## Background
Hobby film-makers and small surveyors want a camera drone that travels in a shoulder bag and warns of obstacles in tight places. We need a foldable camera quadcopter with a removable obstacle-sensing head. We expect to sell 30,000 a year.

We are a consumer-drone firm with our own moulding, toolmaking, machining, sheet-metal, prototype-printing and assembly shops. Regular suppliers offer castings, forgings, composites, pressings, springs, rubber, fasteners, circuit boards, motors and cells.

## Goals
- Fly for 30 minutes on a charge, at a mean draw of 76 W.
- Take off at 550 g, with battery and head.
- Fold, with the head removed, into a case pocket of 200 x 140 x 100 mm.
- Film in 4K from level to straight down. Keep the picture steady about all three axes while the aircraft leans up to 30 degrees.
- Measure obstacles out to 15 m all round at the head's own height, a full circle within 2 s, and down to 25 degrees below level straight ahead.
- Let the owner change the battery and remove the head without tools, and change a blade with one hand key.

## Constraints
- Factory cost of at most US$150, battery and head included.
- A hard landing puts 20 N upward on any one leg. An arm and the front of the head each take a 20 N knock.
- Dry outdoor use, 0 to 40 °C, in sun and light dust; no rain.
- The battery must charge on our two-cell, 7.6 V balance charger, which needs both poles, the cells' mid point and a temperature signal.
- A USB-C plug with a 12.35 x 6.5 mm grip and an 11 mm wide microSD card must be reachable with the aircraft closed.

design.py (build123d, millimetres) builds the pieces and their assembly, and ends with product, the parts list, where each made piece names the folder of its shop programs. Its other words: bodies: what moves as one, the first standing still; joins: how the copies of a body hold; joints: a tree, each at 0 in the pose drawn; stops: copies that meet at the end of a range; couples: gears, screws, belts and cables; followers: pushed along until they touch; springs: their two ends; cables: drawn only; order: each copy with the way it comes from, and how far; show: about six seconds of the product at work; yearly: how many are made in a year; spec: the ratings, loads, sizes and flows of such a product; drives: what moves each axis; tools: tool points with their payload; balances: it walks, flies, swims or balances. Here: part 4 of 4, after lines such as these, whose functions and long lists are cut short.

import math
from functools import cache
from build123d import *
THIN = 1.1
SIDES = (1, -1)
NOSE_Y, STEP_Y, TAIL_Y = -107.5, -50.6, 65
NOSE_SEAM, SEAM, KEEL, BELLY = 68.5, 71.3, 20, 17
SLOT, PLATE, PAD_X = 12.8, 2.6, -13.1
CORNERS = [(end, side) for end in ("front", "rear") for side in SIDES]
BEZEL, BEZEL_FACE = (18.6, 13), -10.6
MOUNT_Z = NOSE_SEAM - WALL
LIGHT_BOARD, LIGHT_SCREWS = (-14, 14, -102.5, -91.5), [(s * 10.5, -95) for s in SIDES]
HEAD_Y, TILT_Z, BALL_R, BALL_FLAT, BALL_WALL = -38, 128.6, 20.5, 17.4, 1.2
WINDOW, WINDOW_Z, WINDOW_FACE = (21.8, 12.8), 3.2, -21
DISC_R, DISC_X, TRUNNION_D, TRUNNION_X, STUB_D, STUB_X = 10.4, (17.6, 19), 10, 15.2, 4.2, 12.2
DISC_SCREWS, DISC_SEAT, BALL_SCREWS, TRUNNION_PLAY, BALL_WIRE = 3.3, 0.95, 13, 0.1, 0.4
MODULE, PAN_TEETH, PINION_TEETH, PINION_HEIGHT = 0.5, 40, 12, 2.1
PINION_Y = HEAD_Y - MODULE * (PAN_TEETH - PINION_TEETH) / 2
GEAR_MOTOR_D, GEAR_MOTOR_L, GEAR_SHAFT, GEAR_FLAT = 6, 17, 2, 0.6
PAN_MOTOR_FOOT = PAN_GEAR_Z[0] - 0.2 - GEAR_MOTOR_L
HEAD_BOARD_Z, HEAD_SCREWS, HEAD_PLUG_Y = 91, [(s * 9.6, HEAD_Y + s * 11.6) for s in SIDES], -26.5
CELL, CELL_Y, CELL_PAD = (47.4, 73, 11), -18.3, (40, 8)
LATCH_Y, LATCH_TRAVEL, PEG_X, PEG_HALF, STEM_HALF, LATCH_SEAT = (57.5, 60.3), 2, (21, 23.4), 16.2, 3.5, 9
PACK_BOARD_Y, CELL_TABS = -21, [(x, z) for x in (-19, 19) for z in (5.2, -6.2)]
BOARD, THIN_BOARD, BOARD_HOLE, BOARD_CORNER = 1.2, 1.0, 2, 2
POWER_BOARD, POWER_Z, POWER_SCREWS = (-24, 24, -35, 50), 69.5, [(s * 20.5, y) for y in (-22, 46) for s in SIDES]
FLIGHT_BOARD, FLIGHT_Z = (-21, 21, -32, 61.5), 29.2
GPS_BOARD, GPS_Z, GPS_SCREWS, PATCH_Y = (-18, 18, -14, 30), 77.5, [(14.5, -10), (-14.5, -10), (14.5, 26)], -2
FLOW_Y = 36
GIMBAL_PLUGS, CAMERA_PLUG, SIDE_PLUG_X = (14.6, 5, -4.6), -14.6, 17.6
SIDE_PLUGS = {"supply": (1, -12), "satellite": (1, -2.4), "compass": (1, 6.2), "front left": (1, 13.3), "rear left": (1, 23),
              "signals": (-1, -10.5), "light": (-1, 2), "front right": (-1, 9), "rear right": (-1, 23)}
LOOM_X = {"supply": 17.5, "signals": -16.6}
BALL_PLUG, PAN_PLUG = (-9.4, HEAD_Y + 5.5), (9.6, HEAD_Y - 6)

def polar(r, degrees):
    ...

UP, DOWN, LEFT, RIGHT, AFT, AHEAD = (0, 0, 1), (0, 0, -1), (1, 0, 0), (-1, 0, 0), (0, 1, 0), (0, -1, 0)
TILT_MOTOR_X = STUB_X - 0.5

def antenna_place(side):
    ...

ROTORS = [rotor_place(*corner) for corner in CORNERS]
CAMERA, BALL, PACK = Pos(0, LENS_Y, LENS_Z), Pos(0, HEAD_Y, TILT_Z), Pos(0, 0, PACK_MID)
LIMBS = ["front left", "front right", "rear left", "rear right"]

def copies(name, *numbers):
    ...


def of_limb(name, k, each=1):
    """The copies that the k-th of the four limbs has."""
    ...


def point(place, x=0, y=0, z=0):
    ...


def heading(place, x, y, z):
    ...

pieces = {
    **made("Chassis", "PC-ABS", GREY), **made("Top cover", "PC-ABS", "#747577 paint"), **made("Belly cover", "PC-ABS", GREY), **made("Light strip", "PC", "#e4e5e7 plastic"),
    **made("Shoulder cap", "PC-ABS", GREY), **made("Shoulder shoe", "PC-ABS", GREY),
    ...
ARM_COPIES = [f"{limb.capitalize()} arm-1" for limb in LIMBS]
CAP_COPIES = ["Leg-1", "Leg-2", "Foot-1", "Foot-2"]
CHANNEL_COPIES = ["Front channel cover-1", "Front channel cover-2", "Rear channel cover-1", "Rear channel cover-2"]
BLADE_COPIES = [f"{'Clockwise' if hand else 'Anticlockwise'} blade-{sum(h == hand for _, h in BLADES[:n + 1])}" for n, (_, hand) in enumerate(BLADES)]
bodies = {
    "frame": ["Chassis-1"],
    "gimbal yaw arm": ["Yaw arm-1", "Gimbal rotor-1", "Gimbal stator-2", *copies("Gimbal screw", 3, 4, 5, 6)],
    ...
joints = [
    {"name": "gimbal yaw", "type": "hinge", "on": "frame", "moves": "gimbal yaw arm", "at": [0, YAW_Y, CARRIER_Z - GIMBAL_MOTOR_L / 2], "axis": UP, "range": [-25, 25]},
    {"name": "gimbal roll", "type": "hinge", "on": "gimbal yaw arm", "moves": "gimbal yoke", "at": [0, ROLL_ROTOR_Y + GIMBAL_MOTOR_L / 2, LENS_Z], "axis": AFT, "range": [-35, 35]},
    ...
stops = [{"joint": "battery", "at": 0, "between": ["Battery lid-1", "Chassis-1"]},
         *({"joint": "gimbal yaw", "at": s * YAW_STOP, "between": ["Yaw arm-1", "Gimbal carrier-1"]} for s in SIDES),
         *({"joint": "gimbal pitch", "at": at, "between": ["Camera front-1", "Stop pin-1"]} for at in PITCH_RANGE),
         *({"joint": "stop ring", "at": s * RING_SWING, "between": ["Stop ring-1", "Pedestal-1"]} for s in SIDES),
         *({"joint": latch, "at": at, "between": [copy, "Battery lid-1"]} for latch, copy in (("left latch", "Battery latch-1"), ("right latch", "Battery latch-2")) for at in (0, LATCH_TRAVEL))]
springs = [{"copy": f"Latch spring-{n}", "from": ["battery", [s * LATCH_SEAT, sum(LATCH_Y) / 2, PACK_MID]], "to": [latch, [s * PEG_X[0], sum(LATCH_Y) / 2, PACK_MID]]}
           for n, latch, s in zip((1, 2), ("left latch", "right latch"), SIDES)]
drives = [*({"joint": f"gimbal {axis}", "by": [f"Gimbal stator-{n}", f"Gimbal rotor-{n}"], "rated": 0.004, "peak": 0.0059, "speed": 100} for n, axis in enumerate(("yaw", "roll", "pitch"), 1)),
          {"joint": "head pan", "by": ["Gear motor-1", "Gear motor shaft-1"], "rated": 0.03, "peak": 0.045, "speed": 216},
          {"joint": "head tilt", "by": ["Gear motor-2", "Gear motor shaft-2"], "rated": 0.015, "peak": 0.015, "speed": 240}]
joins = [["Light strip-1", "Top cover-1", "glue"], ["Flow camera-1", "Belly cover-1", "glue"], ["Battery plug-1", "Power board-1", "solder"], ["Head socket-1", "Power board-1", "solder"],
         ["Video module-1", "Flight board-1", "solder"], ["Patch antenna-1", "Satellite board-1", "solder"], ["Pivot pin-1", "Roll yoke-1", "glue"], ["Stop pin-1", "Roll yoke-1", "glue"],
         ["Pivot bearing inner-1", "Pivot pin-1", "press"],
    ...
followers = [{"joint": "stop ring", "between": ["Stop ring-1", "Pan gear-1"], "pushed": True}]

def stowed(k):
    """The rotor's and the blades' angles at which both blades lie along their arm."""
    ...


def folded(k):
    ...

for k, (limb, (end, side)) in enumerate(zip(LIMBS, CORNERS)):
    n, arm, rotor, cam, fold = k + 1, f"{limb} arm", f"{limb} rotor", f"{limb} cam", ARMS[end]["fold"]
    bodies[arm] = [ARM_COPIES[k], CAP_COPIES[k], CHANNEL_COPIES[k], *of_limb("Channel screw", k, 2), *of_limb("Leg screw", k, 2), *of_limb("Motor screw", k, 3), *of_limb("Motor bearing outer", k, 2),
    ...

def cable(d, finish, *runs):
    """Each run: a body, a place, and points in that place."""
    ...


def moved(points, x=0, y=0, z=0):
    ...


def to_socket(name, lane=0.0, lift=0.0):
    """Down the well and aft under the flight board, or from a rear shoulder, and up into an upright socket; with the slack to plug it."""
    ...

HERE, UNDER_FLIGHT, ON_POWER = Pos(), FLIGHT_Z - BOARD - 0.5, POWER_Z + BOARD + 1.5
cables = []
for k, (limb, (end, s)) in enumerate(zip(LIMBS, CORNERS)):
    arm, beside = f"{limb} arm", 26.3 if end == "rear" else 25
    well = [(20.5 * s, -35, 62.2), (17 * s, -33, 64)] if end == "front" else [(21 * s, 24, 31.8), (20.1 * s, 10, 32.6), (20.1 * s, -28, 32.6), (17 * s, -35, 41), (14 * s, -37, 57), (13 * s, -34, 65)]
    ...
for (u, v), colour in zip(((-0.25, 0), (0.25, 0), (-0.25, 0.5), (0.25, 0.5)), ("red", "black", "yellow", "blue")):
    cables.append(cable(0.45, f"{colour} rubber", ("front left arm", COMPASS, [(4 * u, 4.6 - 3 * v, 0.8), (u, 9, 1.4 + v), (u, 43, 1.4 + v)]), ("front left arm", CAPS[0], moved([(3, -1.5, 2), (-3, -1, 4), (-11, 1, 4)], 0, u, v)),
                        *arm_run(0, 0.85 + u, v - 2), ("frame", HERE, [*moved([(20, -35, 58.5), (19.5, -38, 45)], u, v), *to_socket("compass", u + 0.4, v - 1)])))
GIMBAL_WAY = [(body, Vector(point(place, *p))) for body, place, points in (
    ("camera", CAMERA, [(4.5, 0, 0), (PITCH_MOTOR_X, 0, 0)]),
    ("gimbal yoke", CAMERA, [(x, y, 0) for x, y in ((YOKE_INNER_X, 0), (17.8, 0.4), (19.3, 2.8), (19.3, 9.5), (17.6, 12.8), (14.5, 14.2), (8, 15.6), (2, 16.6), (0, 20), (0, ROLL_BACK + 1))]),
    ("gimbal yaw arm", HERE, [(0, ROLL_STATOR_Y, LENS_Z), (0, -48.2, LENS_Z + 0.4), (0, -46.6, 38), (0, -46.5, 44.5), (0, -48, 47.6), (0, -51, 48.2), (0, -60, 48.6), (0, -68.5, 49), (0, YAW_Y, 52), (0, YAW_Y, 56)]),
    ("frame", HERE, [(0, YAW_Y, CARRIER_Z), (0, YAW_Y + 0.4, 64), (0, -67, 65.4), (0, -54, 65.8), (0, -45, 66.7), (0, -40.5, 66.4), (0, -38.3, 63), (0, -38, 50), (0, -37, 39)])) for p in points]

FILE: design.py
def gimbal_lead(d, finish, lane, start, *to_plug):
    """From the body where it starts; it keeps its lane across the bundle through every bend."""
    path, across, runs = [p for _, p in GIMBAL_WAY], Vector(UP), []
    for k, (body, p) in enumerate(GIMBAL_WAY):
        along = (path[min(k + 1, len(path) - 1)] - path[max(k - 1, 0)]).normalized()
        across = (across - along * across.dot(along)).normalized()
        if runs or body == start:
            runs.append((body, HERE, [p + across * lane[0] + along.cross(across) * lane[1]]))
    return cable(d, finish, *runs, ("frame", HERE, to_plug))


def head_wire(k, colour, *inside):
    """From the head board's plug through the board beside the motor, up the spindle, flat along the right yoke arm, and through the pivot into the ball."""
    (u, v), y = polar(BALL_WIRE * (k != 0), 60 * (k - (k > 0))), BALL_WIRE * k
    arc = [(-21.4 * math.sin(math.radians(a)), y, -21.4 * math.cos(math.radians(a))) for a in (9, 22, 36, 50)]
    plug = [(BALL_PLUG[0] + 3, BALL_PLUG[1] + k, HEAD_BOARD_Z - 1.5), (-2.5, HEAD_Y + 4 + k / 2, HEAD_BOARD_Z - 3.5), (y, HEAD_Y - 1.5, HEAD_BOARD_Z - 2), (y, HEAD_Y - 3.3, HEAD_BOARD_Z + 0.5),
            (u, HEAD_Y + v - 1, HEAD_BOARD_Z + 3)]
    return cable(BALL_WIRE, f"{colour} rubber", ("frame", HERE, plug),
                 ("head yoke", BALL, [(u, v, -25), (-0.9, y, -21.9), *arc, (-18.5, y, -10.6), (-18.7, y, -6), (-18.7, y, -1.8), (-17.6, v, u), (-15, v, u), (-STUB_X + 0.6, v, u)]),
                 ("ball", BALL, inside))


def to_front_row(x):
    return [(x / 2, -38.5, 33), (x, -38, 29), (x, -35.5, UNDER_FLIGHT), (x, FLIGHT_BOARD[2] + 1, UNDER_FLIGHT)]


def loom(name, d, colour, lane):
    """From the power board's front edge to the flight board."""
    x, s = LOOM_X[name], SIDE_PLUGS[name][0]
    return cable(d, f"{colour} rubber", ("frame", HERE, [*moved([(x, POWER_BOARD[2] + 0.5, ON_POWER), (15.5 * s, -39, 70.5), (14.5 * s, -40.3, 58)], s * lane), *to_socket(name, lane - 1.5, 0.3)]))


FLEX, RANGEFINDER_BACK, SENSOR_PINS = "#b8702a plastic", WINDOW_FACE + 15.1, (-STUB_X - 0.47, -3.3)
cables += [gimbal_lead(1.2, "black rubber", (0, 0), "camera", *to_front_row(CAMERA_PLUG)),
           *(gimbal_lead(0.12, FLEX, (0, lane), start, *to_front_row(x)) for start, x, lane in zip(("frame", "gimbal yaw arm", "gimbal yoke"), GIMBAL_PLUGS, (0.82, 0.68, -0.68))),
           *(head_wire(k, colour, (-9, y / 2, 0), (TILT_MOTOR_X - GEAR_MOTOR_L, y, 0)) for k, colour, y in ((3, "red", 1), (2, "black", -1))),
           *(head_wire(k, colour, (-9.5, -2, z / 2), (-8, RANGEFINDER_BACK, z)) for k, colour, z in ((1, "red", 3), (-1, "black", 2), (-2, "white", 1), (-3, "blue", 0))),
           head_wire(0, "yellow", (-10.2, -1.8, 0), (*SENSOR_PINS, 0)),
           *(cable(BALL_WIRE, f"{colour} rubber", ("ball", BALL, [(-9, RANGEFINDER_BACK, z), (-10.5, -4, (z + pin) / 2), (*SENSOR_PINS, pin)])) for colour, z, pin in (("red", 3, 2), ("black", 2, -2))),
           *(cable(0.6, f"{colour} rubber", ("frame", HERE, moved([(0, PINION_Y, PAN_MOTOR_FOOT), (1.5, PINION_Y, PAN_MOTOR_FOOT - 0.55), (5, PINION_Y, PAN_MOTOR_FOOT - 0.5), (10, PINION_Y, 81), (5.5, PAN_PLUG[1], 85),
                                                                   (4.5, PAN_PLUG[1], 88.8), (PAN_PLUG[0] - 2.5, PAN_PLUG[1], HEAD_BOARD_Z - 1.5)], y=0.35 * pole)))
             for pole, colour in zip(SIDES, ("red", "black"))),
           # The looms: each pole's wires, and the signal wires, as one
           loom("supply", 1.6, "red", -0.8), loom("supply", 1.6, "black", 0.8), loom("signals", 2, "grey", 0),
           *(cable(d, f"{colour} rubber", ("frame", HERE, [*moved([(GPS_BOARD[1] - 0.5, 8, GPS_Z + 2.4), (21.5, 4, 79.5), (20, -14, 77.5), (17.5, -32, 76), (16.5, -40, 74), (11, -40.6, 67), (11, -40.6, 45)], x),
                                                           *to_socket("satellite", x + 1.5, 0.4)]))
             for d, colour, x in ((0.6, "red", -0.8), (0.6, "black", 0.8), (1, "grey", 0))),
           *(cable(0.6, f"{colour} rubber", ("frame", HERE, [*moved([(0, LIGHT_BOARD[3] - 0.5, MOUNT_Z - THIN_BOARD - 1.5), (-4.5, -87, 65.4), (-6.5, -80, 65.8), (-6.5, -60, 65.8), (-6.5, -41.5, 66.1),
                                                                     (-6.5, -39.5, 64), (-7.5, -39.5, 50)], 0.32 * pole), *to_socket("light", 0.32 * pole + 0.4, -0.9)]))
             for pole, colour in zip(SIDES, ("red", "black"))),
           cable(0.2, FLEX, ("frame", HERE, [(0, FLOW_Y, BELLY + THIN + 5), (0, FLOW_Y - 3, 24), (0, FLOW_Y - 14, 24.2), (0, FLOW_Y - 15.5, 25.6), (0, FLOW_Y - 14, 27),
                                              (0, FLOW_Y + 4.5, FLIGHT_Z - BOARD - 0.5)])),  # its loop lets the belly cover come off
           cable(0.2, FLEX, ("battery", PACK, [(0, TAIL_Y - 0.2, 0.6), (0, 58, 0.6), (0, 55.4, 0.7), (0, 54.9, 3), (0, 54.9, 10), (3, 54.9, 11.3), (19, 54.6, 11.3), (21.5, 51, 11.3), (21.5, -18.4, 11.3),
                                              (21, -19.3, 10.5), (19.5, -20, 9)])),
           *(cable(0.3, "nickel", ("battery", PACK, [(x, CELL_Y, z), (x, PACK_BOARD_Y + THIN_BOARD, z)])) for x, z in CELL_TABS)]


def put(names, way=None, travel=25, **more):
    return {"put": [names] if isinstance(names, str) else names, **({"from": way, "travel": travel} if way else {}), **more}


def group(name, *steps):
    return {"group": name, "steps": list(steps)}


def limb_steps(k):
    n, (end, side), arm = k + 1, CORNERS[k], LIMBS[k]
    out, lean = (side, 0, 0), heading(antenna_place(side), 0, 0, 1)
    lower, upper = ([f"Motor bearing outer-{m}", f"Motor bearing inner-{m}"] for m in (2 * n - 1, 2 * n))
    # The upper bearing goes onto the bare shaft, and the bell last, while the shaft's lower end stands on the anvil
    return [group(f"{arm} bell", put(f"Bell-{n}"), put(f"Magnet ring-{n}", DOWN)),
            group(f"{arm} shaft", put(f"Motor shaft-{n}"), put(upper, DOWN)),
            group(f"{arm} motor", put(f"Motor base-{n}"), put(f"@{arm} shaft", UP), put(lower, DOWN), put(f"Lead sleeve-{n}", DOWN), put(f"Stator-{n}", UP), put(f"@{arm} bell", UP),
                  put(f"Shaft shim-{n}", DOWN), put(f"Shaft clip-{n}", heading(ROTORS[k], -1, 0, 0))),
            group(f"{arm} leg", put(CAP_COPIES[k]), put(f"Arm lamp-{n}", UP), *[put("Compass board-1", lean, 60)] * (k == 0), *([put(f"Antenna-{n}", lean, 50)] if end == "front" else [])),
            group(f"{arm} arm", put(ARM_COPIES[k]), put(f"@{arm} motor", UP), put(of_limb("Motor screw", k, 3), DOWN), put(f"@{arm} leg", DOWN), put(of_limb("Leg screw", k, 2), DOWN, 70),
                  put(CHANNEL_COPIES[k], DOWN), put(of_limb("Channel screw", k, 2), DOWN), put(f"Hinge sleeve-{n}", UP), put(f"Hinge spring-{n}", DOWN), put(f"Sliding cam-{n}", DOWN), put(f"Fixed cam-{n}", DOWN)),
            group(f"{arm} cap", put(f"Shoulder cap-{n}"), put(f"Cap insert-{n}", DOWN)),
            put(f"@{arm} arm", out), put(f"@{arm} cap", path=[[0, 0, PLATE + 0.3], [30 * side, 0, 0]]), put(f"Shoulder shoe-{n}", DOWN, 10), put(f"Hinge pin-{n}", DOWN)]


steps = [
    put("Chassis-1"),
    *(step for k in range(4) for step in limb_steps(k)),
    group("power board", put("Power board-1"), put("Battery plug-1", DOWN), put("Head socket-1", UP)),
    put("@power board", UP, 30), put(copies("Power board screw", 1, 2, 3, 4), UP),
    group("camera", put("Camera back-1"), put("Camera module-1", AHEAD), put(["Gimbal rotor-3", "Gimbal stator-3"], AHEAD)),
    # The pin is pressed into its bearing on the bench; the camera's back comes down behind that bearing, and its front closes round it
    group("camera pivot", put(["Pivot bearing outer-1", "Pivot bearing inner-1"]), put("Pivot pin-1", RIGHT)),
    group("roll yoke", put("Roll yoke-1"), put(["Gimbal rotor-2", "Gimbal stator-2"], AFT), put(copies("Gimbal screw", 7, 8), AHEAD, 40), put("@camera pivot", LEFT, 10),
          put("@camera", path=[[0, 4, 0], [0, 0, 25]]), put(copies("Gimbal screw", 9, 10), LEFT), put("Camera front-1", AHEAD), put("Stop pin-1", RIGHT), put("Yoke lid-1", LEFT), put("Yoke lid-2", RIGHT)),
    group("gimbal mount", put("Gimbal mount-1"), put("Light board-1", DOWN), put(copies("Light board screw", 1, 2), DOWN)),
    group("gimbal", put("Yaw arm-1"), put(["Gimbal rotor-1", "Gimbal stator-1"], UP), put(copies("Gimbal screw", 3, 4), DOWN, 35), put("Gimbal carrier-1", UP), put(copies("Gimbal screw", 1, 2), UP),
          put("@roll yoke", AHEAD, 40), put(copies("Gimbal screw", 5, 6), AFT), put(copies("Damper", 1, 2, 3, 4), UP), put("@gimbal mount", UP)),
    put("@gimbal", UP, 60),
    group("satellite board", put("Satellite board-1"), put("Patch antenna-1", UP)),
    group("top cover", put("Top cover-1"), put("@satellite board", DOWN), put(copies("Satellite board screw", 1, 2, 3), DOWN), put("Light strip-1", (0, -5, -6.4))),
    put("@top cover", UP, 30), put(copies("Cover screw", 1, 2, 3, 4, 5, 6), DOWN, 55),
    group("flight board", put("Flight board-1"), put("Video module-1", DOWN), put("Thermal pad-1", DOWN)),
    put("@flight board", path=[[0, 0, -1.6], [0, -4.2, 0], [0, 0, -25]]), put(copies("Flight board screw", 1, 2), DOWN), put("Heat sink-1", DOWN), put(copies("Sink screw", 1, 2, 3), DOWN),
    group("belly", put("Belly cover-1"), put("Flow camera-1", UP)),
    put("@belly", DOWN, 15), put(copies("Belly screw", 1, 2, 3, 4), DOWN, 15),
    *(step for k in range(4) for step in (put(BLADE_COPIES[2 * k:2 * k + 2], UP, 15), put(of_limb("Blade screw", k, 2), UP, 15))),
    group("ball front", put("Ball front-1"), put("Head window-1", AHEAD), put("Rangefinder-1", AFT)),
    group("right pivot", put("Pivot disc-2"), put(["Angle sensor-1", "Angle sensor rotor-1"], LEFT)),
    group("ball", put("Ball back-1"), put(["Gear motor-2", "Gear motor shaft-2"], AHEAD), put("@right pivot", AHEAD), put("@ball front", AHEAD), put(copies("Ball screw", 1, 2), AFT), put("Pivot disc-1", LEFT)),
    group("head yoke", put("Head yoke-1"), put("@ball", UP, 35), put(copies("Pivot screw", 1, 2), LEFT), put(copies("Pivot screw", 3, 4), RIGHT), put("Pivot cap-1", LEFT), put("Pivot cap-2", RIGHT)),
    group("head board", put("Head board-1"), put("Head plug-1", DOWN)),
    group("head base", put("Head base-1"), put(["Gear motor-1", "Gear motor shaft-1"], UP), put("Pan pinion-1", UP)),
    group("pan gear", put("Pan gear-1"), put("Pan magnet-1", DOWN)),
    # The ball's and the pan motor's leads are plugged on the board's open underside before the base closes it
    group("head", put("Pedestal-1"), put(["Pan bearing outer-1", "Pan bearing inner-1"], DOWN), put("@head yoke", UP), put("Stop ring-1", DOWN), put("@pan gear", DOWN), put(copies("Gear screw", 1, 2), DOWN),
          put("@head board", DOWN), put("@head base", DOWN), put(copies("Pedestal screw", 1, 2), DOWN)),
    put("@head", UP),
    group("battery board", put("Battery board-1"), put("Battery socket-1", AHEAD)),
    # The board is threaded on the cells' tabs and soldered before they go into the tray together
    group("cells", put("Cell-1"), put("Cell-2", UP), put(copies("Cell pad", 1, 2), UP), put("Cell insulator-1", AHEAD), put("@battery board", AHEAD)),
    group("battery", put("Battery tray-1"), put("@cells", UP, 30), put(copies("Battery latch", 1, 2), UP, 35),
          put(copies("Latch spring", 1, 2), UP), put("Battery lid-1", UP), put("Power key-1", AFT)),
]
# Last, aircraft and battery are pushed together while both latches are held in.
order = [*(step for step in steps if "group" in step), group("aircraft", *(step for step in steps if "put" in step)), put("@battery"),
         put("@aircraft", AHEAD, 100, aside={f"Battery latch-{n}": [-s * LATCH_TRAVEL, 0, 0] for n, s in enumerate(SIDES, 1)})]


def spun(turns):
    return {f"{limb} rotor": 360 * turns for limb in LIMBS}


show = [{"move": {**spun(4), "gimbal pitch": -80, "head pan": 100}, "seconds": 1.3, "steady": True},
        {"move": {**spun(8), "gimbal pitch": -10, "gimbal yaw": 22, "gimbal roll": 25, "head pan": -100, "head tilt": -20}, "seconds": 1.3, "steady": True},
        {"move": {**spun(12), "gimbal yaw": -22, "gimbal roll": -25, "head pan": 0, "head tilt": 110}, "seconds": 1.3, "steady": True},
        {"move": {**{name: angle + 360 * 13 * name.endswith("rotor") for k in range(4) for name, angle in stowed(k).items()}, "gimbal pitch": 0, "gimbal yaw": 0, "gimbal roll": 0, "head tilt": 0}, "seconds": 1},
        {"move": {**folded(2), **folded(3)}, "seconds": 1},
        {"move": {**folded(0), **folded(1)}, "seconds": 1}]

product = {
    "name": "Folding camera quadcopter with laser head",
    "yearly": 30000,
    "pieces": pieces, "bodies": bodies, "joins": joins, "joints": joints, "stops": stops, "followers": followers, "springs": springs, "drives": drives,
    "couples": [{"follows": "pan pinion", "drive": "head pan", "ratio": PAN_TEETH / PINION_TEETH, "between": ["Pan pinion-1", "Pan gear-1"]}],
    "tools": [{"on": "Camera front-1", "at": point(CAMERA, y=BEZEL_FACE), "payload_kg": 0}],  # it carries nothing but its own camera
    "balances": True,
    "cables": cables, "order": order, "show": show,
    "spec": {"grams": 550, "volts": 7.6, "watts": 76, "run_hours": 0.5,
             "loads": [{"on": "Leg-1", "newtons": 20, "way": UP}, {"on": "Foot-1", "newtons": 20, "way": UP}, {"joint": "front left fold", "newtons": 20}, {"on": "Ball front-1", "newtons": 20, "way": AFT}]},
}
